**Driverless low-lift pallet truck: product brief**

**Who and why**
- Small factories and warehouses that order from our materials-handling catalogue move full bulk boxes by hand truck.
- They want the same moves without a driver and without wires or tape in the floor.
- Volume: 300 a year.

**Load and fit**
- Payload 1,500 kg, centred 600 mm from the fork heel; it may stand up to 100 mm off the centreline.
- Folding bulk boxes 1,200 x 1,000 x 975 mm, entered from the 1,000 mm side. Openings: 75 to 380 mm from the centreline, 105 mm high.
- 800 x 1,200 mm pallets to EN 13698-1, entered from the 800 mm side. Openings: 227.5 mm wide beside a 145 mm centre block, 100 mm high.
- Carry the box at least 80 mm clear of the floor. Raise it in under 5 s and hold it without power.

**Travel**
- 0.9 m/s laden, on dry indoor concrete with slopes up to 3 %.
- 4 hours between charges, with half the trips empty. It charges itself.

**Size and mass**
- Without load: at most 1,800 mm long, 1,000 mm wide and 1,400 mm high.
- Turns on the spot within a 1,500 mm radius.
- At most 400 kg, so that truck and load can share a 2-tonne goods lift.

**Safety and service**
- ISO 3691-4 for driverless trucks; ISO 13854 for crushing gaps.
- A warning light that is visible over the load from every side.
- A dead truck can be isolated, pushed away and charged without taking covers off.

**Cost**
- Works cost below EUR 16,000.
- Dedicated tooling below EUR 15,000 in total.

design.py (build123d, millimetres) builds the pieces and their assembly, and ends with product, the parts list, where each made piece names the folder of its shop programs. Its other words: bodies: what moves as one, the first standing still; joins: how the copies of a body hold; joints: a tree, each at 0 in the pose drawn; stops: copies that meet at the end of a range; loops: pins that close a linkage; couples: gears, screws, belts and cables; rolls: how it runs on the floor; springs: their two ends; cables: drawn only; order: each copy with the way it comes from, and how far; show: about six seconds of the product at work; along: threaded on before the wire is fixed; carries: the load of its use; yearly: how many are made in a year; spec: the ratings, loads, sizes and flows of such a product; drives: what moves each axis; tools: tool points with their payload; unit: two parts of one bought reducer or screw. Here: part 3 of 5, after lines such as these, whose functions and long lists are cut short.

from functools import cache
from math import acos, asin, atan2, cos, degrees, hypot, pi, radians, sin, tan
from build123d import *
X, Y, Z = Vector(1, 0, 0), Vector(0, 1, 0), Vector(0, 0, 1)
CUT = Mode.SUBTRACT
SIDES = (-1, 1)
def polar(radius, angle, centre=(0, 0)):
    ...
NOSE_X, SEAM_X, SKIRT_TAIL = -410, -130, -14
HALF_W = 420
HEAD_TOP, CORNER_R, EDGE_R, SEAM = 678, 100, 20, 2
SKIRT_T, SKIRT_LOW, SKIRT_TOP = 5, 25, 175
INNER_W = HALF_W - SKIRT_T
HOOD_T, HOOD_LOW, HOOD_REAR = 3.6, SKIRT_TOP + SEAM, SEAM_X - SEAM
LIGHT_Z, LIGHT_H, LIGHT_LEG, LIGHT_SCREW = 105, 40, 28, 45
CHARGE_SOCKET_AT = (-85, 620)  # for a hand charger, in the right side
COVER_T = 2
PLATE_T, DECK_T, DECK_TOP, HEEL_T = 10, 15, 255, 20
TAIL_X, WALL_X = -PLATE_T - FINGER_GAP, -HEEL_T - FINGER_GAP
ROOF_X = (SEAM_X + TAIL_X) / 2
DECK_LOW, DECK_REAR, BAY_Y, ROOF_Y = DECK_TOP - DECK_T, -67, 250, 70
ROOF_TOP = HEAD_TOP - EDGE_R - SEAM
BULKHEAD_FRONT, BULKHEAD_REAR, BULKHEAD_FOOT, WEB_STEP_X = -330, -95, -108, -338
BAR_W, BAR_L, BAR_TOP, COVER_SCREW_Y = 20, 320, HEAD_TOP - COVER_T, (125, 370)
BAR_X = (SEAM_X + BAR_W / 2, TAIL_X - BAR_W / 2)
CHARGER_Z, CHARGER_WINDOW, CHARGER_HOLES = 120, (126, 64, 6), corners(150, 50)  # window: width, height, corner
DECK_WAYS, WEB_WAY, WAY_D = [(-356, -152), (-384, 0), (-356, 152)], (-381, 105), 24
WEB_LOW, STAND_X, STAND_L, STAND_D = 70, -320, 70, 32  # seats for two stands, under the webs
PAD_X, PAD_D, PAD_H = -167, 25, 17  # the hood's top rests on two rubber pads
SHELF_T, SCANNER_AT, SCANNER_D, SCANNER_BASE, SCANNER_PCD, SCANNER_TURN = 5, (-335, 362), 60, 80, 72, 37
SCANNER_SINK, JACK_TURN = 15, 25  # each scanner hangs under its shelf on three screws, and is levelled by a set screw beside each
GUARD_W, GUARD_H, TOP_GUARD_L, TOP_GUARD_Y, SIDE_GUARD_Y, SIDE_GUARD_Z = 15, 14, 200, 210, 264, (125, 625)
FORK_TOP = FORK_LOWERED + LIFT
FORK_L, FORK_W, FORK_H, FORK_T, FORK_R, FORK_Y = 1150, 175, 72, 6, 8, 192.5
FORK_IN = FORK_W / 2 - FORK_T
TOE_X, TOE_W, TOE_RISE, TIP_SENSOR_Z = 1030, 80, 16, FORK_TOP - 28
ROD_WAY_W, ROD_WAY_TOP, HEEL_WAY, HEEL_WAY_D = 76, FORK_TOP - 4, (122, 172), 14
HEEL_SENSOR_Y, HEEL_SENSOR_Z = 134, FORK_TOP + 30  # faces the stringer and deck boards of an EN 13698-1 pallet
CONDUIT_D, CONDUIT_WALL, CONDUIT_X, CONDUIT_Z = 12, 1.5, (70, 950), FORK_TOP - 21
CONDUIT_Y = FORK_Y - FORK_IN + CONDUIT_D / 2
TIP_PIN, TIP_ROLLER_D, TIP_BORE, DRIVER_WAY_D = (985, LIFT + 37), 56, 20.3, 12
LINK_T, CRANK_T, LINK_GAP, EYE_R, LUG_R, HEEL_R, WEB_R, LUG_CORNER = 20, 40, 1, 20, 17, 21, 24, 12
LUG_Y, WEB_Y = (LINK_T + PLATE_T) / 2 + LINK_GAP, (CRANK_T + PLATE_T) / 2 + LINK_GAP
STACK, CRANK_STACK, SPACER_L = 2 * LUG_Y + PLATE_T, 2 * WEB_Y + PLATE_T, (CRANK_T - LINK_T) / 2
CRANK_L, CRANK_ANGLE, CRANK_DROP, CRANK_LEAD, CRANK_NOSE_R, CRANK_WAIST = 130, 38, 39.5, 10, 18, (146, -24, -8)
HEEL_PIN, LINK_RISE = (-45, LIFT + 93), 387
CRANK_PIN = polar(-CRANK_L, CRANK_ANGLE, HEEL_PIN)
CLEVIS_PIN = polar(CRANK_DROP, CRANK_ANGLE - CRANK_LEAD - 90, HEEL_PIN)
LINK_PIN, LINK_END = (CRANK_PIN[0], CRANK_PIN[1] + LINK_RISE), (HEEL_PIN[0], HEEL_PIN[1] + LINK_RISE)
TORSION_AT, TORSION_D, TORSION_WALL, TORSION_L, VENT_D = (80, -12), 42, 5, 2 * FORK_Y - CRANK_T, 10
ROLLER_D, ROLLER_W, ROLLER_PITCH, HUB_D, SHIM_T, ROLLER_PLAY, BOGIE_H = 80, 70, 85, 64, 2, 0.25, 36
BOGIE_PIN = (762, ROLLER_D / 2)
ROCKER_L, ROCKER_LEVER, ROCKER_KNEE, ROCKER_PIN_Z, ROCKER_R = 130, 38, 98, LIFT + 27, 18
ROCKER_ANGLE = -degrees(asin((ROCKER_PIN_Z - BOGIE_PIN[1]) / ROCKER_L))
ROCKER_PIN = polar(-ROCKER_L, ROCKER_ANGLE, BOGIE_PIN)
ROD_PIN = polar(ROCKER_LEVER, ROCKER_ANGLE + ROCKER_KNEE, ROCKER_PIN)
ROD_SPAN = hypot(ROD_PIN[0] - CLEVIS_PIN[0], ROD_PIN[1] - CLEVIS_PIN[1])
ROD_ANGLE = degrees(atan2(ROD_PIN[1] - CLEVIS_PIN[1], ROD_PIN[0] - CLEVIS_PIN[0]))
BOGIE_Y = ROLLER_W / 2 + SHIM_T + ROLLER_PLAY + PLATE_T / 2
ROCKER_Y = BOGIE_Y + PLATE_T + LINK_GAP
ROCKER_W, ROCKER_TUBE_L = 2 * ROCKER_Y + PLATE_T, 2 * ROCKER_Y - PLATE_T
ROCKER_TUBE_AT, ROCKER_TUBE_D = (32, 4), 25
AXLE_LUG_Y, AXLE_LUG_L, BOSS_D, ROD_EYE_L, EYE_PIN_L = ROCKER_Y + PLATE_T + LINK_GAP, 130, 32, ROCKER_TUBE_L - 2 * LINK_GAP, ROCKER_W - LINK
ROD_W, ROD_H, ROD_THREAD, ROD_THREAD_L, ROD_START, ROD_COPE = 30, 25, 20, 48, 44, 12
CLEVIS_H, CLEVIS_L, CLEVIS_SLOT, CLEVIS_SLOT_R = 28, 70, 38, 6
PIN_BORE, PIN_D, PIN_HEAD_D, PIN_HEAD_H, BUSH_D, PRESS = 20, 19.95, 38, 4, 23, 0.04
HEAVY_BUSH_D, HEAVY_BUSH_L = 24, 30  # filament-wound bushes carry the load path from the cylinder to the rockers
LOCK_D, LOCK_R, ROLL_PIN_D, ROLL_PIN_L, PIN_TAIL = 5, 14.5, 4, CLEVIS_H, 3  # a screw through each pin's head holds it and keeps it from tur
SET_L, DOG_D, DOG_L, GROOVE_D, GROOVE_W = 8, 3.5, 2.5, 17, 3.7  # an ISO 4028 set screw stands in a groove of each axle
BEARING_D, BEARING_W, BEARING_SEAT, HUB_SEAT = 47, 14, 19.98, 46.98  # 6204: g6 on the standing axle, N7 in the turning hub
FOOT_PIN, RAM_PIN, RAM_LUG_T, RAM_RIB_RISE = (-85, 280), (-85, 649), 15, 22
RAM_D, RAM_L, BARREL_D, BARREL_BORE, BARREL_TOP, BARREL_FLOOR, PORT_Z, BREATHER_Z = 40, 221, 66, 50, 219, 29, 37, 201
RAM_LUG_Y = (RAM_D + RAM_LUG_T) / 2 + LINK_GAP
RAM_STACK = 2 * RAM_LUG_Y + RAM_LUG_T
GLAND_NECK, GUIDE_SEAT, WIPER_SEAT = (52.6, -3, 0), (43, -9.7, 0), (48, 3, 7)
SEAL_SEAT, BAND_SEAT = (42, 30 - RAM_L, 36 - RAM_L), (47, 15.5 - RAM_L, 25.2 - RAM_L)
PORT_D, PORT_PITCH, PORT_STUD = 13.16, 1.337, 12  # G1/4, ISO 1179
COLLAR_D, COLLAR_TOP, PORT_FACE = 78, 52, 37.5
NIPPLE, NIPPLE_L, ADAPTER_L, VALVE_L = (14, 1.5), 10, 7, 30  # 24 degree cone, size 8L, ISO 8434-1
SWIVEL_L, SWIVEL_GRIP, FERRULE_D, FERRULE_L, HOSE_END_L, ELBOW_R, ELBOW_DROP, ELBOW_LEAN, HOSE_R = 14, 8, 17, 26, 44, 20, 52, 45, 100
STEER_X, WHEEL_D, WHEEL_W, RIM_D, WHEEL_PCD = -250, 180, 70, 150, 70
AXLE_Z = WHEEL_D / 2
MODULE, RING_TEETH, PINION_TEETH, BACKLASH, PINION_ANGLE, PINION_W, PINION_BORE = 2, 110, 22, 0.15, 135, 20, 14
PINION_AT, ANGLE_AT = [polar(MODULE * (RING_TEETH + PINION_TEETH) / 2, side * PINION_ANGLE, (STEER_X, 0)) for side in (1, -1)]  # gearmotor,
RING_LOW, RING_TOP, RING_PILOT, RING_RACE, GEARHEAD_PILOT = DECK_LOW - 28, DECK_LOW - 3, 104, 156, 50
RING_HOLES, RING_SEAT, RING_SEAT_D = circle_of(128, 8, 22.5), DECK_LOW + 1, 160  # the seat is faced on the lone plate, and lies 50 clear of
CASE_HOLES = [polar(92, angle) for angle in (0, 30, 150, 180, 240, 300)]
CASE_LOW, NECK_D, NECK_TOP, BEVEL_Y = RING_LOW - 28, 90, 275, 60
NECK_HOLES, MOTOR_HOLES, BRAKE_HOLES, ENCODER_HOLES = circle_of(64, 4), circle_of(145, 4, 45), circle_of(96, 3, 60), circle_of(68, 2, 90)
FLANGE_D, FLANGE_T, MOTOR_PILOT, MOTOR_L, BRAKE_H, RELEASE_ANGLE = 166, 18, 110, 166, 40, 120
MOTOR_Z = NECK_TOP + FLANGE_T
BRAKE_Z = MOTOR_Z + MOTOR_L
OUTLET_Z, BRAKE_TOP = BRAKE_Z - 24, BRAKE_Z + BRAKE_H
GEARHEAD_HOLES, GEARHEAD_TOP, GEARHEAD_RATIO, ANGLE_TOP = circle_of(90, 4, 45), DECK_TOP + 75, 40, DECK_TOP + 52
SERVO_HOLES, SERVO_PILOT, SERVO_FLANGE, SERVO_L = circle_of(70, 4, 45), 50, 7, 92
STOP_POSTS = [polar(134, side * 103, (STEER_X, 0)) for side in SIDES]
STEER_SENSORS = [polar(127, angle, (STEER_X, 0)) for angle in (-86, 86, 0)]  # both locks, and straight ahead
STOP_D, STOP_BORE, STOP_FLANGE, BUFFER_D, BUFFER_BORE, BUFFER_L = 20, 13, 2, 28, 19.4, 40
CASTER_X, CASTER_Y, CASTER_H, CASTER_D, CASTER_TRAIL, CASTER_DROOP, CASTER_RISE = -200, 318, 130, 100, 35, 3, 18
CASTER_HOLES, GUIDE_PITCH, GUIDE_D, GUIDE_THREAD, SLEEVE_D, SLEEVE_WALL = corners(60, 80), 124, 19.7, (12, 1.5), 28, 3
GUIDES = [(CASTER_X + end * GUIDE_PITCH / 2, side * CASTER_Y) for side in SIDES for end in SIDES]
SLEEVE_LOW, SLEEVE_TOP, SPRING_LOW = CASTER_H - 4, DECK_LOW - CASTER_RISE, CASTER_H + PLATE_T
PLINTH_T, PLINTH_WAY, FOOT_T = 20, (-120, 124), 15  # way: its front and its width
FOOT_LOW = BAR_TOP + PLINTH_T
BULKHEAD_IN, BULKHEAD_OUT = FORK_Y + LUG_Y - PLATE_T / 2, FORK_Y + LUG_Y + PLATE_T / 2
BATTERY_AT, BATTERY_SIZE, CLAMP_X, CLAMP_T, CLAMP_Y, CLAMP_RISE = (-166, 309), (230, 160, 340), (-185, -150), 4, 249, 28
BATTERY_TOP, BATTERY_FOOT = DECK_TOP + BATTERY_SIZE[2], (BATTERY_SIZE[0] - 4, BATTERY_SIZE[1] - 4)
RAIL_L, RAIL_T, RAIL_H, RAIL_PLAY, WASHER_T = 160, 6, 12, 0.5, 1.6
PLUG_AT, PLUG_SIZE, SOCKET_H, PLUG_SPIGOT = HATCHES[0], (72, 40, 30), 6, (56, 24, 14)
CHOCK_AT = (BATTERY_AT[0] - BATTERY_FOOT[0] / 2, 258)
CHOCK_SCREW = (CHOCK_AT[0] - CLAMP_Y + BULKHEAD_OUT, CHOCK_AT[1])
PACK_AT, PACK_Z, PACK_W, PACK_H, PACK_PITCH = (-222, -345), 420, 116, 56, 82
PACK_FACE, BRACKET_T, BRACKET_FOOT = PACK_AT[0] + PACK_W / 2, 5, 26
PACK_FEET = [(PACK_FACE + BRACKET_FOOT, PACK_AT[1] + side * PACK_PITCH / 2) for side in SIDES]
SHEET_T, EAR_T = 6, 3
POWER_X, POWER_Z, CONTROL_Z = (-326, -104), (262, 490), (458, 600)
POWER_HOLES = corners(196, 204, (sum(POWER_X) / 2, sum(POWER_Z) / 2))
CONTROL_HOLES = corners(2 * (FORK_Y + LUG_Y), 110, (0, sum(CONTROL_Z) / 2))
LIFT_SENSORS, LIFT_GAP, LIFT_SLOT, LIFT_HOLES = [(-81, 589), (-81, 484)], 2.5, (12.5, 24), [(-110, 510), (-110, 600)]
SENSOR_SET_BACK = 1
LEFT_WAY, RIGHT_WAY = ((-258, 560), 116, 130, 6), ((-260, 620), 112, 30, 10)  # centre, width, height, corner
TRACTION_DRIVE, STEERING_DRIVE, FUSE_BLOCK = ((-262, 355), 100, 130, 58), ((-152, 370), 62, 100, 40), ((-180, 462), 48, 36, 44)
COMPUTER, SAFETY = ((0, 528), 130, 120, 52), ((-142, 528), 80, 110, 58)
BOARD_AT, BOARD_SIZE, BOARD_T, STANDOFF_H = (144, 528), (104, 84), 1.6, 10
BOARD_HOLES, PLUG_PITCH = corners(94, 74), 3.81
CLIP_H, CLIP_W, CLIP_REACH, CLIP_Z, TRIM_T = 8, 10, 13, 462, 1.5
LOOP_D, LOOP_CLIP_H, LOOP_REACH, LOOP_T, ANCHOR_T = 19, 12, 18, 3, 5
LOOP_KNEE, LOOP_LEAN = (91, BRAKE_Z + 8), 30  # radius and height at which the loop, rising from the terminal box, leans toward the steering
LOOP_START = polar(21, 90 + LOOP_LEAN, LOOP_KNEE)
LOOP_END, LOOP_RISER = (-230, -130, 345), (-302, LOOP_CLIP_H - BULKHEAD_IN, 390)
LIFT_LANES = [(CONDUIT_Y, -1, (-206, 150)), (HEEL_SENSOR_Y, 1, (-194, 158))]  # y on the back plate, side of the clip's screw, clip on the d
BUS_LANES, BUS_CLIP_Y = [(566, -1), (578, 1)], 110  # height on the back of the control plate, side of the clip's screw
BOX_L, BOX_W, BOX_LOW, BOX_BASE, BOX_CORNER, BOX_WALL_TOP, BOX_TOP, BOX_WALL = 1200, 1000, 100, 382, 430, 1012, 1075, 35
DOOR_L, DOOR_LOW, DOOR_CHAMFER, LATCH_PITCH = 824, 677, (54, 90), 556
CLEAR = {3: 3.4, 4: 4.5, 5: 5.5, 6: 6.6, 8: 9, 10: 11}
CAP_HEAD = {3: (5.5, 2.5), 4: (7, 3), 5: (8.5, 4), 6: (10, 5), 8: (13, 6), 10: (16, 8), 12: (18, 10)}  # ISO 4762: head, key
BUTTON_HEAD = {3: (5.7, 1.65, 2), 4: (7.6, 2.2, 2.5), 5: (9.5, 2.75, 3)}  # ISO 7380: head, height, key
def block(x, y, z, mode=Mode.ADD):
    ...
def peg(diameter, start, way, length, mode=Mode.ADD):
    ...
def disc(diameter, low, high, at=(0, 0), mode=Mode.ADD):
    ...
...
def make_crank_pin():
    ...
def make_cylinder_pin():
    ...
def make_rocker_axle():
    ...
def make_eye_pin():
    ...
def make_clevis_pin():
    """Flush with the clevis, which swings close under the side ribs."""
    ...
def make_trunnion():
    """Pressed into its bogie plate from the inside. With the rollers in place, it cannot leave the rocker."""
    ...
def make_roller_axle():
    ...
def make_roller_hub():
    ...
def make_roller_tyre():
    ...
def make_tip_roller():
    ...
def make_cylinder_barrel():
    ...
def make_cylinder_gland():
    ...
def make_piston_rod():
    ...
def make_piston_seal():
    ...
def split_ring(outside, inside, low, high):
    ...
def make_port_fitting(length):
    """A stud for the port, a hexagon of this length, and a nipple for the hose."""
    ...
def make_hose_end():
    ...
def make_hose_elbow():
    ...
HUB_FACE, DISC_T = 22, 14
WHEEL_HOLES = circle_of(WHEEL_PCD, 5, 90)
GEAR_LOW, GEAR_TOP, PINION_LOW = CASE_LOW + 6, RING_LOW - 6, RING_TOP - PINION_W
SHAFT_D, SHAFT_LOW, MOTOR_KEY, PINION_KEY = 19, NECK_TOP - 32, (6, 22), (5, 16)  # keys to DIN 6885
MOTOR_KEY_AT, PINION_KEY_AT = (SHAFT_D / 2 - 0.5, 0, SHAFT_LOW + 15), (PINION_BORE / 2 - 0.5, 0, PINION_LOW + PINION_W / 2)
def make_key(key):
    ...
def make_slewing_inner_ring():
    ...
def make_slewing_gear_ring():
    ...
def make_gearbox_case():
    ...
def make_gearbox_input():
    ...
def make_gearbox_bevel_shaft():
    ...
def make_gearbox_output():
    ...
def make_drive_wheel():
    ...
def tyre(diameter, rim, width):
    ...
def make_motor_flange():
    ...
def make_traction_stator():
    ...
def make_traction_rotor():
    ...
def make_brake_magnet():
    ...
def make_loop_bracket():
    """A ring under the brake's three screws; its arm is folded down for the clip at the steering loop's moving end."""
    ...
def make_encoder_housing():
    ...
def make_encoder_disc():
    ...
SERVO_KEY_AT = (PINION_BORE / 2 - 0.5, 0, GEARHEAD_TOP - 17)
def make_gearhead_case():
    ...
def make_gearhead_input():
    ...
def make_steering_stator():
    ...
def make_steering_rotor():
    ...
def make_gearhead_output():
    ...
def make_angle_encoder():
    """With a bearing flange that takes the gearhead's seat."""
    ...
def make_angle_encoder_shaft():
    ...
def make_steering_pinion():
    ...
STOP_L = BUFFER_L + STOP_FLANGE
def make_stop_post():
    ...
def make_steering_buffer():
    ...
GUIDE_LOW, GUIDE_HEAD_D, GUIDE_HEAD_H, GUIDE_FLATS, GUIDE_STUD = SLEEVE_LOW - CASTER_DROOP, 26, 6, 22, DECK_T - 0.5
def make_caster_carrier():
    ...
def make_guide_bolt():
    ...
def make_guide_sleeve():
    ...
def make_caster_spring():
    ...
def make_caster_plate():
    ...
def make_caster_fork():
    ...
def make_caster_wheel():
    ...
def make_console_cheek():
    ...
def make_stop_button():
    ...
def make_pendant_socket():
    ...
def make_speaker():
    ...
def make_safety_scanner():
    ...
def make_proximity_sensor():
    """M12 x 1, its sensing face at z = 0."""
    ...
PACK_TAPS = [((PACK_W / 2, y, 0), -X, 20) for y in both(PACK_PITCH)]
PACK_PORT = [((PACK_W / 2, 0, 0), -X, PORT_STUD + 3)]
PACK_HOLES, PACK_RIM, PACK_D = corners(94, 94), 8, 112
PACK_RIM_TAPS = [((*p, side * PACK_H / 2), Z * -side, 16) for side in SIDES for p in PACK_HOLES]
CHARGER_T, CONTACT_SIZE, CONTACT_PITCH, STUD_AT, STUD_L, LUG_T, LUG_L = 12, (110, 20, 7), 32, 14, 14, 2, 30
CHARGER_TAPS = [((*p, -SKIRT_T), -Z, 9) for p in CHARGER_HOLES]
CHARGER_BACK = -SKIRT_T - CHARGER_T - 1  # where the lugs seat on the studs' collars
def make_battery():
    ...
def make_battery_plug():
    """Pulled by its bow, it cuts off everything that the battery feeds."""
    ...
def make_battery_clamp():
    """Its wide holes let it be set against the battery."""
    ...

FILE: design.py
def make_pack_bracket():
    height = PACK_Z + PACK_H / 2 - DECK_TOP
    with BuildPart() as part:
        extrude(folded([(0, height), (0, 0), (BRACKET_FOOT + 16, 0)], BRACKET_T, BRACKET_T, Plane.XZ), PACK_W / 2, both=True)
        for y in both(PACK_PITCH):
            peg(CLEAR[10], (0, y, PACK_Z - DECK_TOP), X, BRACKET_T, CUT)
            peg(CLEAR[8], (BRACKET_FOOT, y, 0), Z, BRACKET_T, CUT)
        peg(30, (0, 0, PACK_Z - DECK_TOP), X, BRACKET_T, CUT)
    return part.part


def make_pump_block():
    with BuildPart() as part:
        block(both(PACK_W), both(PACK_W), both(PACK_H))
        peg(36, (-PACK_W / 2, 24, 0), -X, 44)  # lowering solenoid
        peg(20, (-PACK_W / 2, -34, 13), -X, 26)  # relief valve
        peg(18, (-PACK_W / 2, -34, -14), -X, 18)  # flow regulator
        peg(18, (-PACK_W / 2, -9, -14), -X, 40)  # pressure switch
        disc(60, -PACK_H / 2 - 56, -PACK_H / 2)  # gear pump
        disc(24, -PACK_H / 2 - 116, -PACK_H / 2 - 56)  # suction strainer
        bores(10, PACK_TAPS)
        bores(6, PACK_RIM_TAPS)
        bores(PORT_D, PACK_PORT)
    return part.part


def make_pump_motor():
    with BuildPart() as part:
        disc(PACK_D, PACK_H / 2, PACK_H / 2 + 150)
        fillet(part.edges().sort_by(Axis.Z)[-1], 10)
        extrude(slot((0, 0), PACK_D + 2, PACK_D + 2, 10, PACK_H / 2), PACK_RIM)
        holes(CLEAR[6], *PACK_HOLES)
        block((-84, -50), both(50), (PACK_H / 2 + 70, PACK_H / 2 + 110))  # start relay
    return part.part


def make_oil_tank():
    with BuildPart() as part:
        disc(PACK_D, -PACK_H / 2 - 130, -PACK_H / 2)
        fillet(part.edges().sort_by(Axis.Z)[0], 14)
        extrude(slot((0, 0), PACK_D + 2, PACK_D + 2, 10, -PACK_H / 2), -PACK_RIM)
        holes(CLEAR[6], *PACK_HOLES)
        peg(24, (-50, 0, -PACK_H / 2 - 24), -X, 22)  # filler
        disc(100, -PACK_H / 2 - 122, -PACK_H / 2, mode=CUT)
    return part.part


def make_power_plate():
    with BuildPart() as part:
        extrude(slot((sum(POWER_X) / 2, sum(POWER_Z) / 2), POWER_X[1] - POWER_X[0], POWER_Z[1] - POWER_Z[0], 5), SHEET_T)
        holes(CLEAR[5], *POWER_HOLES)
        holes(4, *ears(TRACTION_DRIVE), *ears(STEERING_DRIVE), *ears(FUSE_BLOCK))
    return part.part


def make_control_plate():
    with BuildPart() as part:
        extrude(slot((0, sum(CONTROL_Z) / 2), 2 * BULKHEAD_OUT + 8, CONTROL_Z[1] - CONTROL_Z[0], 5), SHEET_T)
        holes(CLEAR[5], *CONTROL_HOLES)
        holes(4, *ears(COMPUTER), *ears(SAFETY), *[(side * BUS_CLIP_Y, z + turn * CLIP_REACH) for side in SIDES for z, turn in BUS_LANES])
        holes(3, *[(BOARD_AT[0] + u, BOARD_AT[1] + v) for u, v in BOARD_HOLES])
    return part.part


def cased(unit, fins=0):
    """An electrical unit on its mounting ears, with a terminal rail at the top and at the bottom."""
    _, width, height, depth = unit
    with BuildPart() as part:
        extrude(slot((0, 0), width + 22, min(height, 40), 3), EAR_T)
        extrude(slot((0, 0), width, height - 12, 3), depth)
        block(both(width - 4), both(height), (4, depth - 4))
        for k in range(fins):
            x = (k + 1) * width / (fins + 1) - width / 2
            block((x - 2.5, x + 2.5), both(height - 30), (depth - 6, depth), CUT)
        holes(CLEAR[4], *ears(((0, 0), *unit[1:])))
    return part.part


def make_output_board():
    with BuildPart() as part:
        block(both(BOARD_SIZE[0]), both(BOARD_SIZE[1]), (0, BOARD_T))
        holes(3.2, *BOARD_HOLES)
    return part.part


def make_board_spacer():
    with BuildPart() as part:
        extrude(hexagon(5.5), STANDOFF_H)
        disc(3, -SHEET_T, 0)
        disc(3, 3, STANDOFF_H, mode=CUT)
    return part.part


def make_cable_bush(hole, length, lip=2):
    """Pushed into a hole from +z, so that no cable rubs on a steel edge."""
    return turned([(hole - 3, -length), (hole - 1, -length), (hole + 0.1, 1 - length), (hole + 0.1, 0), (hole + 2 * lip, 0), (hole + 2 * lip, 1.5), (hole - 2, 1.5), (hole - 3, 1)])


def make_edge_trim(width, height, radius, depth=PLATE_T):
    """Lines a window in a plate, from +z."""
    with BuildPart() as part:
        extrude(slot((0, 0), width + 6, height + 6, radius + 3), TRIM_T)
        extrude(slot((0, 0), width, height, radius), -depth)
        extrude(slot((0, 0), width - 2 * TRIM_T, height - 2 * TRIM_T, radius - TRIM_T), depth, both=True, mode=CUT)
    return part.part


def make_cable_clip(d, height=CLIP_H, reach=CLIP_REACH):
    """The cable runs along y; the screw stands beside it on +x."""
    with BuildPart() as part:
        block((0, reach + 5), both(CLIP_W), (0, EAR_T))
        block(both(d + 3), both(CLIP_W), (0, height))
        peg(d + 3, (0, -CLIP_W / 2, height), Y, CLIP_W)
        peg(d, (0, -CLIP_W / 2, height), Y, CLIP_W, CUT)
        holes(CLEAR[4], (reach, 0))
    return part.part


def make_charging_plate():
    """It sits behind the skirt, and its face is flush in the window."""
    width, height, radius = CHARGER_WINDOW
    with BuildPart() as part:
        extrude(slot((0, 0), width + 42, height + 14, radius, -SKIRT_T), -CHARGER_T)
        extrude(slot((0, 0), width - 1, height - 1, radius), -SKIRT_T)
        bores(5, CHARGER_TAPS)
        for side in SIDES:
            extrude(slot((0, side * CONTACT_PITCH / 2), *CONTACT_SIZE[:2], 3), -CONTACT_SIZE[2], mode=CUT)
            holes(14, (side * STUD_AT, side * CONTACT_PITCH / 2))
    return part.part


def make_charging_contact():
    """A bar whose stud passes through the plate, and is riveted over behind it."""
    with BuildPart() as part:
        extrude(slot((0, 0), *CONTACT_SIZE[:2], 3), -CONTACT_SIZE[2])
        disc(14, CHARGER_BACK, -CONTACT_SIZE[2], (STUD_AT, 0))
        disc(18, CHARGER_BACK, -SKIRT_T - CHARGER_T, (STUD_AT, 0))
        disc(8, CHARGER_BACK - STUD_L, CHARGER_BACK, (STUD_AT, 0))
    return part.part


def make_cable_lug():
    with BuildPart() as part:
        disc(15, 0, LUG_T)
        block((0, 13), both(8), (0, LUG_T))
        peg(9, (12, 0, 4.5), X, LUG_L - 12)
        holes(8.4, (0, 0))
    return part.part


# The load, about the middle of its footprint

def make_box_base():
    with BuildPart() as part:
        extrude(slot((0, 0), BOX_L, BOX_W, 25, BOX_LOW), BOX_CORNER - BOX_LOW)
        block(both(BOX_L - 2 * BOX_WALL), both(BOX_W - 2 * BOX_WALL), (FORK_TOP + 30, BOX_TOP), CUT)
        extrude(outline((-444, BOX_BASE), (444, BOX_BASE), (460, BOX_CORNER), (-460, BOX_CORNER), plane=Plane.XZ), BOX_W, both=True, mode=CUT)
        block(both(2 * BOX_L), both(BOX_W - 120), (FORK_TOP + 30, BOX_TOP), CUT)
        for side in SIDES:
            block(both(2 * BOX_L), (side * 75, side * 380), (0, FORK_TOP), CUT)
            block((side * 74, side * 386), both(2 * BOX_W), (BOX_LOW + 35, FORK_TOP - 6), CUT)
    return part.part


def door_outline():
    half, (dx, dz) = DOOR_L / 2, DOOR_CHAMFER
    return outline((-half, BOX_WALL_TOP), (-half, DOOR_LOW + dz), (dx - half, DOOR_LOW), (half - dx, DOOR_LOW), (half, DOOR_LOW + dz), (half, BOX_WALL_TOP), plane=Plane.XZ)


def make_box_walls():
    with BuildPart() as part:
        extrude(slot((0, 0), BOX_L, BOX_W, 25, FORK_TOP + 30), BOX_WALL_TOP - FORK_TOP - 30)
        block(both(BOX_L - 2 * BOX_WALL), both(BOX_W - 2 * BOX_WALL), (0, BOX_TOP), CUT)
        add(make_box_base(), mode=CUT)
        extrude(door_outline(), BOX_W, both=True, mode=CUT)
        for side in SIDES:
            block(both(860), (side * (BOX_W / 2 - 4), side * BOX_W), (BOX_CORNER, BOX_CORNER + 6), CUT)  # hinge line
            block((side * (BOX_L / 2 - 4), side * BOX_L), both(280), (706, 880), CUT)  # label pocket
    return part.part


def make_box_door():
    with BuildPart() as part:
        extrude(door_outline(), -BOX_WALL)
        for x in both(LATCH_PITCH):
            block((x - 16, x + 16), (0, 18), (714, 836), CUT)
        block(both(150), (0, 3), (790, 850), CUT)
    return part.part


def make_box_rim():
    with BuildPart() as part:
        extrude(slot((0, 0), BOX_L + 12, BOX_W + 12, 30, BOX_WALL_TOP), BOX_TOP - BOX_WALL_TOP)
        block(both(BOX_L - 2 * BOX_WALL), both(BOX_W - 2 * BOX_WALL), (0, BOX_TOP), CUT)
    return part.part


# Standard parts

@cache
def cap_screw(d, length):
    head, key = CAP_HEAD[d]
    with BuildPart() as part:
        revolve(profile([(0, -length), (d - 1, -length), (d, 0.5 - length), (d, 0), (head, 0), (head, 0.9 * d), (head - 0.2 * d, d), (0, d)]), Axis.Z)
        extrude(hexagon(key, d), -0.55 * d, mode=CUT)
    return part.part


@cache
def button_screw(d, length):
    head, height, key = BUTTON_HEAD[d]
    with BuildPart() as part:
        with BuildSketch(Plane.XZ):
            with BuildLine():
                Polyline((0.4 * d, height), (0, height), (0, -length), (d / 2 - 0.5, -length), (d / 2, 0.5 - length), (d / 2, 0), (head / 2, 0), (head / 2, 0.4))
                RadiusArc((head / 2, 0.4), (0.4 * d, height), -d)
            make_face()
        revolve(axis=Axis.Z)
        extrude(hexagon(key, height), -0.6 * height, mode=CUT)
    return part.part


def make_set_screw():
    with BuildPart() as part:
        revolve(profile([(0, 0), (DOG_D, 0), (DOG_D, DOG_L), (LOCK_D, DOG_L + 0.75), (LOCK_D, SET_L), (0, SET_L)]), Axis.Z)
        extrude(hexagon(2.5, SET_L), -3, mode=CUT)
    return part.part


def make_jack_screw():
    """ISO 4026 M4 x 20."""
    with BuildPart() as part:
        revolve(profile([(0, -20), (3, -20), (4, -19.5), (4, 0), (0, 0)]), Axis.Z)
        extrude(hexagon(2), -2.5, mode=CUT)
    return part.part


def nut(d, across, height):
    with BuildPart() as part:
        extrude(hexagon(across), height)
        holes(d, (0, 0))
    return part.part


# Places

def upright(y, at=(0, 0), angle=0):
    """For a plate drawn in x and z, and for anything whose axis lies across the truck."""
    return Pos(at[0], y, at[1]) * Rot(90, 0, 0) * Rot(0, 0, angle)


def aim(point, way, x_dir=None):
    return Plane(point, x_dir=x_dir, z_dir=way).location


def pivot(at, y=0):
    return at[0], y, at[1]


def across(x):
    return Plane.YZ.offset(x).location


def locked(point, axis, way):
    """For a pin along this axis, whose lock screw lies that way."""
    return aim(point, axis, way.cross(axis))


def fixings(place, spots, height=0):
    return [place * Pos(*spot, height) for spot in spots]


FORKS = [side * FORK_Y for side in SIDES]
STEER = Pos(STEER_X, 0, 0)
WHEEL = STEER * Pos(0, 0, AXLE_Z)
GEARHEAD = Pos(*PINION_AT) * Rot(0, 0, -90)
PINION = Pos(*PINION_AT) * Rot(0, 0, PINION_ANGLE + 180 / PINION_TEETH)
ANGLE, ANGLE_PINION = Pos(*ANGLE_AT), Pos(*ANGLE_AT) * Rot(0, 0, -PINION_ANGLE)
CRANKS = [upright(y, CRANK_PIN, CRANK_ANGLE) for y in FORKS]
RODS = [upright(y, CLEVIS_PIN, ROD_ANGLE) for y in FORKS]
ROLLER_AT = [(y, (BOGIE_PIN[0] + dx, BOGIE_PIN[1])) for y in FORKS for dx in both(ROLLER_PITCH)]
ROLLERS = [upright(y, at) for y, at in ROLLER_AT]
BEARINGS = [roller * Pos(0, 0, z) for roller in ROLLERS for z in (SEAT_Z, -SEAT_Z - BEARING_W)]
LEVER_WAY = Vector(pivot(polar(1, ROCKER_ANGLE + ROCKER_KNEE)))
# Each pivot: place, side of the pin's head (1 is outboard), way to its lock screw
WIDE_PIVOTS, NARROW_PIVOTS = [(CRANK_PIN, 1, Z), (HEEL_PIN, 1, X), (LINK_END, -1, -Z)], [(LINK_PIN, 1, -X), (TIP_PIN, 1, -X)]
CRANK_PIVOTS, PIVOTS = [[locked((x, y + head * side * stack / 2, z), Y * head * side, way) for (x, z), head, way in pivots for side, y in zip(SIDES, FORKS)]
                        for pivots, stack in ((WIDE_PIVOTS, CRANK_STACK), (NARROW_PIVOTS, STACK))]
CYLINDER_PIVOTS = [locked((x, RAM_STACK / 2, z), Y, way) for (x, z), way in ((FOOT_PIN, -X), (RAM_PIN, Z))]
ROCKER_AXLES, EYE_PINS = [[aim(pivot(at, y), Y * side) for side, y in zip(SIDES, FORKS)] for at in (ROCKER_PIN, ROD_PIN)]
SET_SCREWS = [*[(pivot(ROCKER_PIN, y + side * AXLE_LUG_Y), -Z) for side, y in zip(SIDES, FORKS)], *[(pivot(at, y + side * BOGIE_Y), -Z) for y, at in ROLLER_AT for side in SIDES],
              *[(pivot(ROD_PIN, y + side * ROCKER_Y), LEVER_WAY) for side, y in zip(SIDES, FORKS)]]
HANDED = [Rot(0, 0, 180), Location()]  # for a piece that is turned round on the left
FLIPPED = [Rot(180, 0, 0), Location()]  # and for one that is turned over
EYES = [rod * Pos(ROD_SPAN, 0, 0) for rod in RODS]
BARREL, RAM = Pos(FOOT_PIN[0], 0, FOOT_PIN[1]), Pos(RAM_PIN[0], 0, RAM_PIN[1])
GLAND_PLACE = BARREL * Pos(0, 0, BARREL_TOP)
CASTERS = [Pos(CASTER_X, side * CASTER_Y, 0) for side in SIDES]
SCANNERS = [Pos(SCANNER_AT[0], side * SCANNER_AT[1], SKIRT_TOP - SHELF_T - SCANNER_SINK) * Rot(0, 0, side * SCANNER_TURN) for side in SIDES]
JACKS = [place * Pos(x, side * y, SCANNER_SINK + SHELF_T) for side, place in zip(SIDES, SCANNERS) for x, y in JACK_HOLES]
PACK = Pos(*PACK_AT, PACK_Z)
HOSE_Z, ELBOW_WAY = FOOT_PIN[1] + PORT_Z, -Z.rotate(Axis.X, ELBOW_LEAN)
CYLINDER_PORT, PUMP_PORT = aim((FOOT_PIN[0], -PORT_FACE, HOSE_Z), -Y), aim((PACK_FACE, PACK_AT[1], PACK_Z), X, ELBOW_WAY)
HOSE_END, ELBOW = CYLINDER_PORT * Pos(0, 0, VALVE_L + NIPPLE_L - SWIVEL_GRIP), PUMP_PORT * Pos(0, 0, ADAPTER_L + NIPPLE_L - SWIVEL_GRIP)
POWER = aim((0, -BULKHEAD_OUT, 0), -Y, X)
SUPPLY = aim((0, BULKHEAD_IN, 0), -Y, X)
CONTROL = aim((BULKHEAD_FRONT, 0, 0), -X, -Y)
BOARD = CONTROL * Pos(*BOARD_AT, SHEET_T + STANDOFF_H)
CHARGER = aim((NOSE_X, 0, CHARGER_Z), -X, -Y)
LUGS = [aim((NOSE_X - CHARGER_BACK, -side * STUD_AT, CHARGER_Z + side * CONTACT_PITCH / 2), X, Z) for side in SIDES]
PANEL = PANEL_PLANE.location
LOAD = Pos(BOX_L / 2, 0, 0)
TIP_SENSORS = [aim((FORK_L - SENSOR_SET_BACK, y, TIP_SENSOR_Z), -X) for y in FORKS]
HEEL_SENSORS = [aim((-SENSOR_SET_BACK, side * HEEL_SENSOR_Y, HEEL_SENSOR_Z), -X) for side in SIDES]
LIFT_SWITCHES = [aim((x, -FORK_Y - LINK_T / 2 - LIFT_GAP, z), -Y) for x, z in LIFT_SENSORS]
STEER_SWITCHES = [Pos(*p, RING_LOW + 2) for p in STEER_SENSORS]
SENSOR_NUTS = [*[place * Pos(0, 0, wall - SENSOR_SET_BACK) for places, wall in ((TIP_SENSORS, FORK_T), (HEEL_SENSORS, HEEL_T)) for place in places], *[Pos(*p, DECK_TOP) for p in STEER_SENSORS],
               *fixings(POWER, LIFT_SENSORS, -4), *fixings(POWER, LIFT_SENSORS, EAR_T)]
RAILS = [Pos(*BATTERY_AT, DECK_TOP) * turn * Pos(0, BATTERY_FOOT[1] / 2 + RAIL_PLAY) for turn in HANDED]
CLAMP_SEATS = [*[place for x in CLAMP_X for place in (Pos(x, CLAMP_Y, BATTERY_TOP + CLAMP_T), aim((x, BULKHEAD_OUT + CLAMP_T, BATTERY_TOP + CLAMP_RISE), Y))], Pos(*CHOCK_SCREW, DECK_TOP + CLAMP_T)]
CLIPS = [*[aim((-PLATE_T, side * y, CLIP_Z), -X, Y * side * turn) for side in SIDES for y, turn, _ in LIFT_LANES],
         *[aim((x, side * y, DECK_TOP), Z, Y * side * turn) for side in SIDES for _, turn, (x, y) in LIFT_LANES]]
LOOP_CLIPS = [STEER * aim(pivot(LOOP_START, -LOOP_CLIP_H), Y, pivot(polar(-1, LOOP_LEAN))), aim(Vector(LOOP_END) + X * LOOP_CLIP_H, -X, -Y), aim(Vector(LOOP_RISER) - Y * LOOP_CLIP_H, Y, X)]
BUS_CLIPS = [aim((BULKHEAD_FRONT, side * BUS_CLIP_Y, z), X, Z * turn) for side in SIDES for z, turn in BUS_LANES]
CLIP_SCREWS = [place * Pos(reach, 0, EAR_T) for places, reach in ((CLIPS, CLIP_REACH), (LOOP_CLIPS, LOOP_REACH), (BUS_CLIPS, CLIP_REACH)) for place in places]
CHARGE_SOCKET = aim(pivot(CHARGE_SOCKET_AT, HALF_W), Y)
GUARD_Z, POST_GUARD_Z = BAR_TOP - GUARD_W / 2 - 1, FOOT_LOW + FOOT_T / 2
TOP_GUARDS = [aim((TAIL_X, y, z), X, Z) for y, z in ((-TOP_GUARD_Y, GUARD_Z), (TOP_GUARD_Y, GUARD_Z), (0, POST_GUARD_Z))]
SIDE_GUARDS = [aim((WALL_X, side * SIDE_GUARD_Y, sum(SIDE_GUARD_Z) / 2), X, Y) for side in SIDES]
HOOD_WASHER_T = 1.2

if __name__ == "__main__":
    web, link_lug, cylinder_lug, rear_wall, shelf, cover_bar = make_web(), make_link_lug(), make_cylinder_lug(), make_rear_wall(), make_scanner_shelf(), make_cover_bar()
    light_holder, light_strip, light_lens, scanner, sensor = make_light_holder(), make_light_strip(), make_light_lens(), make_safety_scanner(), make_proximity_sensor()
    fork, toe, axle_lug, side_rib, ram_rib, tip_lug, conduit = make_fork(), make_toe(), make_axle_lug(), make_side_rib(), make_ram_rib(), make_tip_lug(), make_conduit()
    crank, guide_link, clevis, push_rod, rod_eye = make_bell_crank(), make_guide_link(), make_clevis(), make_push_rod(), make_rod_eye()
    rocker_plate, rocker_tube, bogie_plate, trunnion, tip_roller = make_rocker_plate(), make_rocker_tube(), make_bogie_plate(), make_trunnion(), make_tip_roller()
    roller_hub, roller_tyre, roller_axle = make_roller_hub(), make_roller_tyre(), make_roller_axle()
    inner_ring, outer_ring = ring(28.6, PIN_BORE, 0, BEARING_W), ring(BEARING_D, 29.2, 0, BEARING_W)
    pivot_pin, cylinder_pin, rocker_axle, eye_pin, set_screw, shim = make_pivot_pin(), make_cylinder_pin(), make_rocker_axle(), make_eye_pin(), make_set_screw(), ring(28, PIN_BORE + 0.1, 0, SHIM_T)

    long_bush, short_bush, crank_bush, heavy_bush = bush(LINK_T), bush(PLATE_T), bush(CRANK_T, HEAVY_BUSH_D), bush(HEAVY_BUSH_L, HEAVY_BUSH_D)
    crank_pin, clevis_pin, rocker_boss, link_spacer = make_crank_pin(), make_clevis_pin(), make_rocker_boss(), ring(30, PIN_BORE + 0.3, 0, SPACER_L)
    roof_plate, top_cover, hatch, lug, jack_screw, hood_washer = make_roof_plate(), make_top_cover(), make_hatch(), make_cable_lug(), make_jack_screw(), ring(15, 5.3, 0, HOOD_WASHER_T)
    top_guard, side_guard, loop_clip, bus_clip = make_contact_edge(TOP_GUARD_L), make_contact_edge(SIDE_GUARD_Z[1] - SIDE_GUARD_Z[0]), make_cable_clip(LOOP_D, LOOP_CLIP_H, LOOP_REACH), make_cable_clip(8)
    pinion, pinion_washer = make_steering_pinion(), ring(22, CLEAR[5], PINION_LOW - 2, PINION_LOW)
    roll_pin, jam_nut, panel_nut, sensor_nut = ring(ROLL_PIN_D + PRESS, 2.4, *both(ROLL_PIN_L)), nut(ROD_THREAD, 30, 10), nut(22, 26, 5), nut(12, 17, 4)
    carrier, guide_bolt, guide_sleeve, spring = make_caster_carrier(), make_guide_bolt(), make_guide_sleeve(), make_caster_spring()
    caster_plate, caster_fork, caster_wheel = make_caster_plate(), make_caster_fork(), make_caster_wheel()
    buffer, clamp, stop_button, spacer = make_steering_buffer(), make_battery_clamp(), make_stop_button(), make_board_spacer()
    contact, door, cheek, steering_key = make_charging_contact(), make_box_door(), make_console_cheek(), make_key(PINION_KEY)
    deck_bush, conduit_bush, way_bush = make_cable_bush(WAY_D, DECK_T), make_cable_bush(CONDUIT_D - 2 * CONDUIT_WALL, 8, CONDUIT_WALL), make_cable_bush(WAY_D, PLATE_T)
    heel_bush, rail, pad, stop_post, clip, washer = make_cable_bush(HEEL_WAY_D, HEEL_T), make_battery_rail(), make_hood_pad(), make_stop_post(), make_cable_clip(5), ring(16, 8.4, 0, WASHER_T)
    fork_bar, stand_seat = make_fork_bar(), make_stand_seat()
    assembly = Compound(children=[
        Pos(0, 0, DECK_LOW) * make_deck(),  # Deck-1
        *[Pos(*p, DECK_TOP) * deck_bush for p in DECK_WAYS],  # Deck bush
        Pos(FOOT_PIN[0], 0, DECK_LOW) * make_deck_beam(),  # Deck beam-1
        *[place * rail for place in RAILS],  # Battery rail
        make_skirt(),  # Skirt-1
        *[upright(y + dy) * web for y in FORKS for dy in both(2 * WEB_Y)],  # Web
        *[Pos(STAND_X, y, WEB_LOW - PLATE_T) * stand_seat for y in FORKS],  # Stand seat
        *[aim(pivot(WEB_WAY, y + side * CRANK_STACK / 2), Y * side) * way_bush for y in FORKS for side in SIDES],  # Way bush
        upright(-FORK_Y - LUG_Y) * make_left_bulkhead(),  # Left bulkhead-1
        upright(FORK_Y + LUG_Y) * make_right_bulkhead(),  # Right bulkhead-1
        SUPPLY * Pos(*RIGHT_WAY[0]) * make_edge_trim(*RIGHT_WAY[1:]),  # Bulkhead trim-1
        aim(pivot(LEFT_WAY[0], -BULKHEAD_IN), Y, X) * make_edge_trim(*LEFT_WAY[1:]),  # Window trim-1
        across(LOOP_END[0] + LOOP_CLIP_H) * make_loop_anchor(),  # Loop anchor-1
        *[upright(side * (FORK_Y - LUG_Y), LINK_PIN) * link_lug for side in SIDES],  # Link lug
        *[upright(side * RAM_LUG_Y, FOOT_PIN) * cylinder_lug for side in SIDES],  # Cylinder lug
        *[Pos(0, 0, ROOF_TOP - PLATE_T / 2) * turn * roof_plate for turn in FLIPPED],  # Roof plate
        *[Pos(PAD_X, y, ROOF_TOP) * pad for y in FORKS],  # Hood pad
        *[across(WALL_X - SKIRT_T) * Pos(side * (INNER_W + BAY_Y) / 2, 0) * rear_wall for side in SIDES],  # Rear wall
        *[Pos(0, 0, SKIRT_TOP - SHELF_T / 2) * turn * shelf for turn in FLIPPED],  # Scanner shelf
        *[Pos(x, 0, ROOF_TOP) * turn * cover_bar for turn in HANDED for x in BAR_X],  # Cover bar
        make_hood(),  # Hood-1
        *[aim(p + way * HOOD_T, way) * hood_washer for p, way in HOOD_SCREWS],  # Hood washer
        *[aim(p + way * (HOOD_T + HOOD_WASHER_T), way) * button_screw(5, 16) for p, way in HOOD_SCREWS],  # Hood screw
        *[plane.location * hatch for plane in HATCH_PLANES],  # Hatch
        *[place * top_guard for place in TOP_GUARDS],  # Top contact edge
        *[place * side_guard for place in SIDE_GUARDS],  # Side contact edge
        *[Pos(ROOF_X, 0) * turn * top_cover for turn in HANDED],  # Top cover
        *[Pos(*p, HEAD_TOP) * button_screw(5, 12) for p in COVER_SCREWS],  # Cover screw
        *[Pos(*p, HEAD_TOP) * stop_button for p in COVER_DEVICES[:2]],  # Stop button
        Pos(*COVER_DEVICES[2], HEAD_TOP) * make_pendant_socket(),  # Pendant socket-1
        Pos(*COVER_DEVICES[3], HEAD_TOP) * make_speaker(),  # Speaker-1
        *[Pos(*p, HEAD_TOP - COVER_T - 5) * panel_nut for p in COVER_DEVICES],  # Panel nut
        *[corner * Pos(0, 0, LIGHT_Z) * light_holder for corner in CORNERS],  # Light holder
        *[corner * Pos(0, 0, LIGHT_Z) * light_strip for corner in CORNERS],  # Light strip
        *[corner * Pos(0, 0, LIGHT_Z) * light_lens for corner in CORNERS],  # Light lens
        *[aim(p, -way) * button_screw(5, 8) for p, way in LIGHT_SCREWS],  # Light screw
        make_bumper(),  # Bumper-1
        *[aim(p, -way) * button_screw(5, 12) for p, way in BUMPER_SCREWS],  # Bumper screw
        *[place * scanner for place in SCANNERS],  # Safety scanner
        *[spot * button_screw(4, 30) for place in SCANNERS for spot in fixings(place, SCANNER_HOLES, SCANNER_SINK + SHELF_T)],  # Scanner screw
        *[place * jack_screw for place in JACKS],  # Levelling screw
        CHARGER * make_charging_plate(),  # Charging plate-1
        *[CHARGER * turn * Pos(0, CONTACT_PITCH / 2) * contact for turn in HANDED],  # Charging contact
        *[place * lug for place in LUGS],  # Cable lug
        *[place * Pos(0, 0, LUG_T) * nut(8, 13, 6.8) for place in LUGS],  # Terminal nut
        *[spot * button_screw(5, 12) for spot in fixings(CHARGER, CHARGER_HOLES)],  # Charger screw

        across(-HEEL_T) * make_heel_beam(),  # Heel beam-1
        *[aim((-HEEL_T, side * HEEL_WAY[0], HEEL_WAY[1]), -X) * heel_bush for side in SIDES],  # Heel bush
        across(-PLATE_T) * make_back_plate(),  # Back plate-1
        *[Pos(0, y) * fork for y in FORKS],  # Fork
        *[Pos(0, y) * toe for y in FORKS],  # Toe
        *[upright(y + dy, ROCKER_PIN) * fork_bar for y in FORKS for dy in both(2 * FORK_IN - PLATE_T)],  # Fork bar
        *[upright(y + dy, ROCKER_PIN) * axle_lug for y in FORKS for dy in both(2 * AXLE_LUG_Y)],  # Axle lug
        *[upright(y + dy) * side_rib for y in FORKS for dy in both(2 * WEB_Y)],  # Side rib
        *[upright(side * RAM_LUG_Y) * ram_rib for side in SIDES],  # Ram rib
        *[upright(y + dy, TIP_PIN) * tip_lug for y in FORKS for dy in both(2 * LUG_Y)],  # Tip lug
        *[aim((0, side * CONDUIT_Y, CONDUIT_Z), X) * conduit for side in SIDES],  # Conduit
        *[aim((x, side * CONDUIT_Y, CONDUIT_Z), X * end) * conduit_bush for side in SIDES for end, x in zip(SIDES, CONDUIT_X)],  # Conduit bush
        *[upright(y, TIP_PIN) * tip_roller for y in FORKS],  # Tip roller
        *[place * sensor for place in TIP_SENSORS],  # Tip sensor
        *[place * sensor for place in HEEL_SENSORS],  # Heel sensor

        *[place * crank for place in CRANKS],  # Bell crank
        upright(0, CRANK_PIN, CRANK_ANGLE) * Pos(*TORSION_AT) * make_torsion_tube(),  # Torsion tube-1
        *[upright(y, at) * crank_bush for y in FORKS for at in (CRANK_PIN, HEEL_PIN, CLEVIS_PIN)],  # Crank bush
        *[upright(y, LINK_PIN, CRANK_ANGLE) * guide_link for y in FORKS],  # Guide link
        *[upright(y, at) * long_bush for y in FORKS for at in (LINK_PIN, LINK_END)],  # Link bush
        *[aim(pivot(LINK_END, y + side * LINK_T / 2), Y * side) * link_spacer for y in FORKS for side in SIDES],  # Link spacer
        *[rod * turn * clevis for rod, turn in zip(RODS, FLIPPED)],  # Clevis
        *[rod * turn * clevis_pin for rod, turn in zip(RODS, FLIPPED)],  # Clevis pin
        *[rod * turn * aim((0, 0, WEB_Y), Y) * roll_pin for rod, turn in zip(RODS, FLIPPED)],  # Roll pin
        *[rod * Pos(CLEVIS_L, 0) * Rot(0, 90, 0) * jam_nut for rod in RODS],  # Jam nut
        *[rod * Pos(ROD_START, 0) * Rot(0, 90, 90) * push_rod for rod in RODS],  # Push rod
        *[eye * rod_eye for eye in EYES],  # Rod eye
        *[eye * Pos(0, 0, z) * heavy_bush for eye in EYES for z in both(ROD_EYE_L - HEAVY_BUSH_L)[::-1]],  # Eye bush
        *[place * eye_pin for place in EYE_PINS],  # Eye pin
        *[upright(y + dy, ROCKER_PIN, ROCKER_ANGLE) * rocker_plate for y in FORKS for dy in both(2 * ROCKER_Y)],  # Rocker plate
        *[upright(y, ROCKER_PIN, ROCKER_ANGLE) * Pos(*ROCKER_TUBE_AT) * rocker_tube for y in FORKS],  # Rocker tube
        *[aim(pivot(ROCKER_PIN, y + side * ROCKER_TUBE_L / 2), Y * -side) * rocker_boss for y in FORKS for side in SIDES],  # Rocker boss
        *[upright(y + dy, ROCKER_PIN) * heavy_bush for y in FORKS for dy in both(ROCKER_W - HEAVY_BUSH_L)],  # Rocker bush
        *[upright(y + dy, BOGIE_PIN) * short_bush for y in FORKS for dy in both(2 * ROCKER_Y)],  # Bogie bush
        *[place * rocker_axle for place in ROCKER_AXLES],  # Rocker axle
        *[upright(y + dy, BOGIE_PIN) * bogie_plate for y in FORKS for dy in both(2 * BOGIE_Y)],  # Bogie plate
        *[aim(pivot(BOGIE_PIN, y + side * (AXLE_END - PLATE_T)), Y * -side) * trunnion for y in FORKS for side in SIDES],  # Trunnion
        *[place * roller_axle for place in ROLLERS],  # Roller axle
        *[place * roller_hub for place in ROLLERS],  # Roller hub
        *[place * roller_tyre for place in ROLLERS],  # Roller tyre
        *[aim(pivot(at, y + side * ROLLER_W / 2), Y * side) * shim for y, at in ROLLER_AT for side in SIDES],  # Roller washer
        *[place * inner_ring for place in BEARINGS],  # Bearing inner ring
        *[place * outer_ring for place in BEARINGS],  # Bearing outer ring
        *[place * crank_pin for place in CRANK_PIVOTS],  # Crank pin
        *[place * pivot_pin for place in PIVOTS],  # Pivot pin
        *[place * cylinder_pin for place in CYLINDER_PIVOTS],  # Cylinder pin
        *[place * Pos(0, LOCK_R, PIN_HEAD_H) * button_screw(LOCK_D, 12) for place in CRANK_PIVOTS + PIVOTS + CYLINDER_PIVOTS],  # Lock screw
        *[aim(Vector(p) + way * GROOVE_D / 2, way) * set_screw for p, way in SET_SCREWS],  # Set screw

        BARREL * make_cylinder_barrel(),  # Cylinder barrel-1
        GLAND_PLACE * make_cylinder_gland(),  # Cylinder gland-1
        RAM * make_piston_rod(),  # Piston rod-1
        RAM * make_piston_seal(),  # Piston seal-1
        RAM * split_ring(BARREL_BORE - 0.06, *BAND_SEAT),  # Piston guide ring-1
        GLAND_PLACE * split_ring(GUIDE_SEAT[0], RAM_D + 0.06, *GUIDE_SEAT[1:]),  # Rod guide ring-1
        GLAND_PLACE * ring(WIPER_SEAT[0], RAM_D - 0.9, WIPER_SEAT[1], WIPER_SEAT[2] - 0.5),  # Wiper-1
        *[upright(0, at) * heavy_bush for at in (FOOT_PIN, RAM_PIN)],  # Cylinder bush
        CYLINDER_PORT * make_port_fitting(VALVE_L),  # Burst valve-1
        HOSE_END * make_hose_end(),  # Hose end-1
        PUMP_PORT * make_port_fitting(ADAPTER_L),  # Hose fitting-1
        ELBOW * make_hose_elbow(),  # Hose elbow-1
        PACK * make_pump_block(),  # Pump block-1
        PACK * make_pump_motor(),  # Pump motor-1
        PACK * make_oil_tank(),  # Oil tank-1
        *[PACK * aim(Vector(p) - way * PACK_RIM, -way) * cap_screw(6, 20) for p, way, _ in PACK_RIM_TAPS],  # Pump screw
        Pos(PACK_FACE, PACK_AT[1], DECK_TOP) * make_pack_bracket(),  # Pack bracket-1
        *[PACK * aim(Vector(p) + X * BRACKET_T, X) * cap_screw(10, 20) for p, _, _ in PACK_TAPS],  # Pack screw
        *[Pos(*p, DECK_TOP + BRACKET_T) * cap_screw(8, 20) for p in PACK_FEET],  # Bracket screw
        POWER * make_sensor_bracket(),  # Sensor bracket-1
        *[place * sensor for place in LIFT_SWITCHES],  # Lift sensor

        STEER * make_slewing_inner_ring(),  # Slewing inner ring-1
        STEER * make_slewing_gear_ring(),  # Slewing gear ring-1
        *[spot * cap_screw(8, 30) for spot in fixings(STEER, RING_HOLES, DECK_TOP)],  # Ring screw
        STEER * make_gearbox_case(),  # Gearbox case-1
        STEER * make_gearbox_input(),  # Gearbox input-1
        STEER * make_gearbox_bevel_shaft().moved(Pos(0, BEVEL_Y)),  # Gearbox bevel shaft-1
        WHEEL * make_gearbox_output(),  # Gearbox output-1
        *[spot * Rot(180, 0, 0) * cap_screw(8, 45) for spot in fixings(STEER, CASE_HOLES, CASE_LOW)],  # Case screw
        WHEEL * make_drive_wheel(),  # Drive wheel-1
        WHEEL * tyre(WHEEL_D, RIM_D, WHEEL_W),  # Drive tyre-1
        *[WHEEL * aim((x, HUB_FACE - DISC_T, z), -Y) * cap_screw(10, 30) for x, z in WHEEL_HOLES],  # Wheel bolt
        STEER * Pos(0, 0, NECK_TOP) * make_motor_flange(),  # Motor flange-1
        *[spot * cap_screw(8, 20) for spot in fixings(STEER, NECK_HOLES, MOTOR_Z - 12)],  # Flange screw
        STEER * make_traction_stator(),  # Traction stator-1
        STEER * make_traction_rotor(),  # Traction rotor-1
        STEER * Pos(*MOTOR_KEY_AT) * make_key(MOTOR_KEY),  # Motor key-1
        *[spot * cap_screw(8, 30) for spot in fixings(STEER, MOTOR_HOLES, MOTOR_Z + 12)],  # Motor screw
        STEER * make_brake_magnet(),  # Brake magnet-1
        STEER * ring(82, SHAFT_D, BRAKE_Z + 4.2, BRAKE_Z + 13.8),  # Brake disc-1
        STEER * make_loop_bracket(),  # Loop bracket-1
        *[spot * cap_screw(5, 55) for spot in fixings(STEER, BRAKE_HOLES, BRAKE_TOP + LOOP_T)],  # Brake screw
        STEER * make_encoder_housing(),  # Encoder housing-1
        STEER * make_encoder_disc(),  # Encoder disc-1
        *[spot * cap_screw(4, 8) for spot in fixings(STEER, ENCODER_HOLES, BRAKE_Z + BRAKE_H + EAR_T)],  # Encoder screw
        GEARHEAD * make_steering_stator(),  # Steering stator-1
        GEARHEAD * make_steering_rotor(),  # Steering rotor-1
        *[spot * cap_screw(4, 16) for spot in fixings(GEARHEAD, SERVO_HOLES, GEARHEAD_TOP + SERVO_FLANGE)],  # Servo screw
        GEARHEAD * make_gearhead_case(),  # Gearhead case-1
        GEARHEAD * make_gearhead_input(),  # Gearhead input-1
        PINION * make_gearhead_output(),  # Gearhead output-1
        ANGLE * make_angle_encoder(),  # Angle encoder-1
        ANGLE_PINION * make_angle_encoder_shaft(),  # Angle encoder shaft-1
        *[place * steering_key for place in (PINION * Pos(*PINION_KEY_AT), GEARHEAD * Pos(*SERVO_KEY_AT), ANGLE_PINION * Pos(*PINION_KEY_AT))],  # Steering key
        *[place * Pos(0, 0, PINION_LOW) * pinion for place in (PINION, ANGLE_PINION)],  # Steering pinion
        *[place * pinion_washer for place in (PINION, ANGLE_PINION)],  # Pinion washer
        *[place * aim((0, 0, PINION_LOW - 2), -Z) * cap_screw(5, 12) for place in (PINION, ANGLE_PINION)],  # Pinion screw
        *[spot * cap_screw(6, 20) for place in (GEARHEAD, ANGLE) for spot in fixings(place, GEARHEAD_HOLES, DECK_TOP + 10)],  # Gearhead screw
        *[Pos(*p, DECK_LOW - BUFFER_L) * buffer for p in STOP_POSTS],  # Steering buffer
        *[Pos(*p, DECK_LOW - STOP_L) * stop_post for p in STOP_POSTS],  # Stop post
        *[aim((*p, DECK_LOW - STOP_L), -Z) * cap_screw(12, 55) for p in STOP_POSTS],  # Stop screw
        *[place * sensor for place in STEER_SWITCHES],  # Steering sensor
        *[place * sensor_nut for place in SENSOR_NUTS],  # Sensor nut

        *[caster * Pos(0, 0, CASTER_H) * carrier for caster in CASTERS],  # Caster carrier
        *[Pos(*p, GUIDE_LOW) * guide_bolt for p in GUIDES],  # Guide bolt
        *[Pos(*p) * guide_sleeve for p in GUIDES],  # Guide sleeve
        *[Pos(*p, z) * long_bush for p in GUIDES for z in (SLEEVE_LOW + LINK_T / 2, SLEEVE_TOP - LINK_T / 2)],  # Sleeve bush
        *[Pos(*p, SPRING_LOW) * spring for p in GUIDES],  # Caster spring
        *[caster * caster_plate for caster in CASTERS],  # Caster plate
        *[caster * caster_fork for caster in CASTERS],  # Caster fork
        *[caster * Pos(CASTER_TRAIL, 0, CASTER_D / 2) * caster_wheel for caster in CASTERS],  # Caster wheel
        *[spot * Rot(180, 0, 0) * cap_screw(8, 16) for caster in CASTERS for spot in fixings(caster, CASTER_HOLES, CASTER_H - 6)],  # Caster screw

        Pos(*BATTERY_AT, DECK_TOP) * make_battery(),  # Battery-1
        Pos(*PLUG_AT, BATTERY_TOP + SOCKET_H) * make_battery_plug(),  # Battery plug-1
        *[Pos(x, BULKHEAD_OUT, BATTERY_TOP) * clamp for x in CLAMP_X],  # Battery clamp
        Pos(*CHOCK_AT, DECK_TOP) * Rot(0, 0, 90) * clamp,  # Battery clamp-3
        *[seat * washer for seat in CLAMP_SEATS],  # Clamp washer
        *[seat * Pos(0, 0, WASHER_T) * cap_screw(8, 16) for seat in CLAMP_SEATS],  # Clamp screw
        POWER * make_power_plate(),  # Power plate-1
        CONTROL * make_control_plate(),  # Control plate-1
        *[spot * cap_screw(5, 12) for spot in fixings(POWER, POWER_HOLES, SHEET_T) + fixings(CONTROL, CONTROL_HOLES, SHEET_T) + fixings(POWER, LIFT_HOLES, EAR_T)],  # Plate screw
        POWER * Pos(*TRACTION_DRIVE[0], SHEET_T) * cased(TRACTION_DRIVE, 7),  # Traction drive-1
        POWER * Pos(*STEERING_DRIVE[0], SHEET_T) * cased(STEERING_DRIVE, 4),  # Steering drive-1
        POWER * Pos(*FUSE_BLOCK[0], SHEET_T) * cased(FUSE_BLOCK),  # Fuse block-1
        CONTROL * Pos(*COMPUTER[0], SHEET_T) * cased(COMPUTER, 10),  # Computer-1
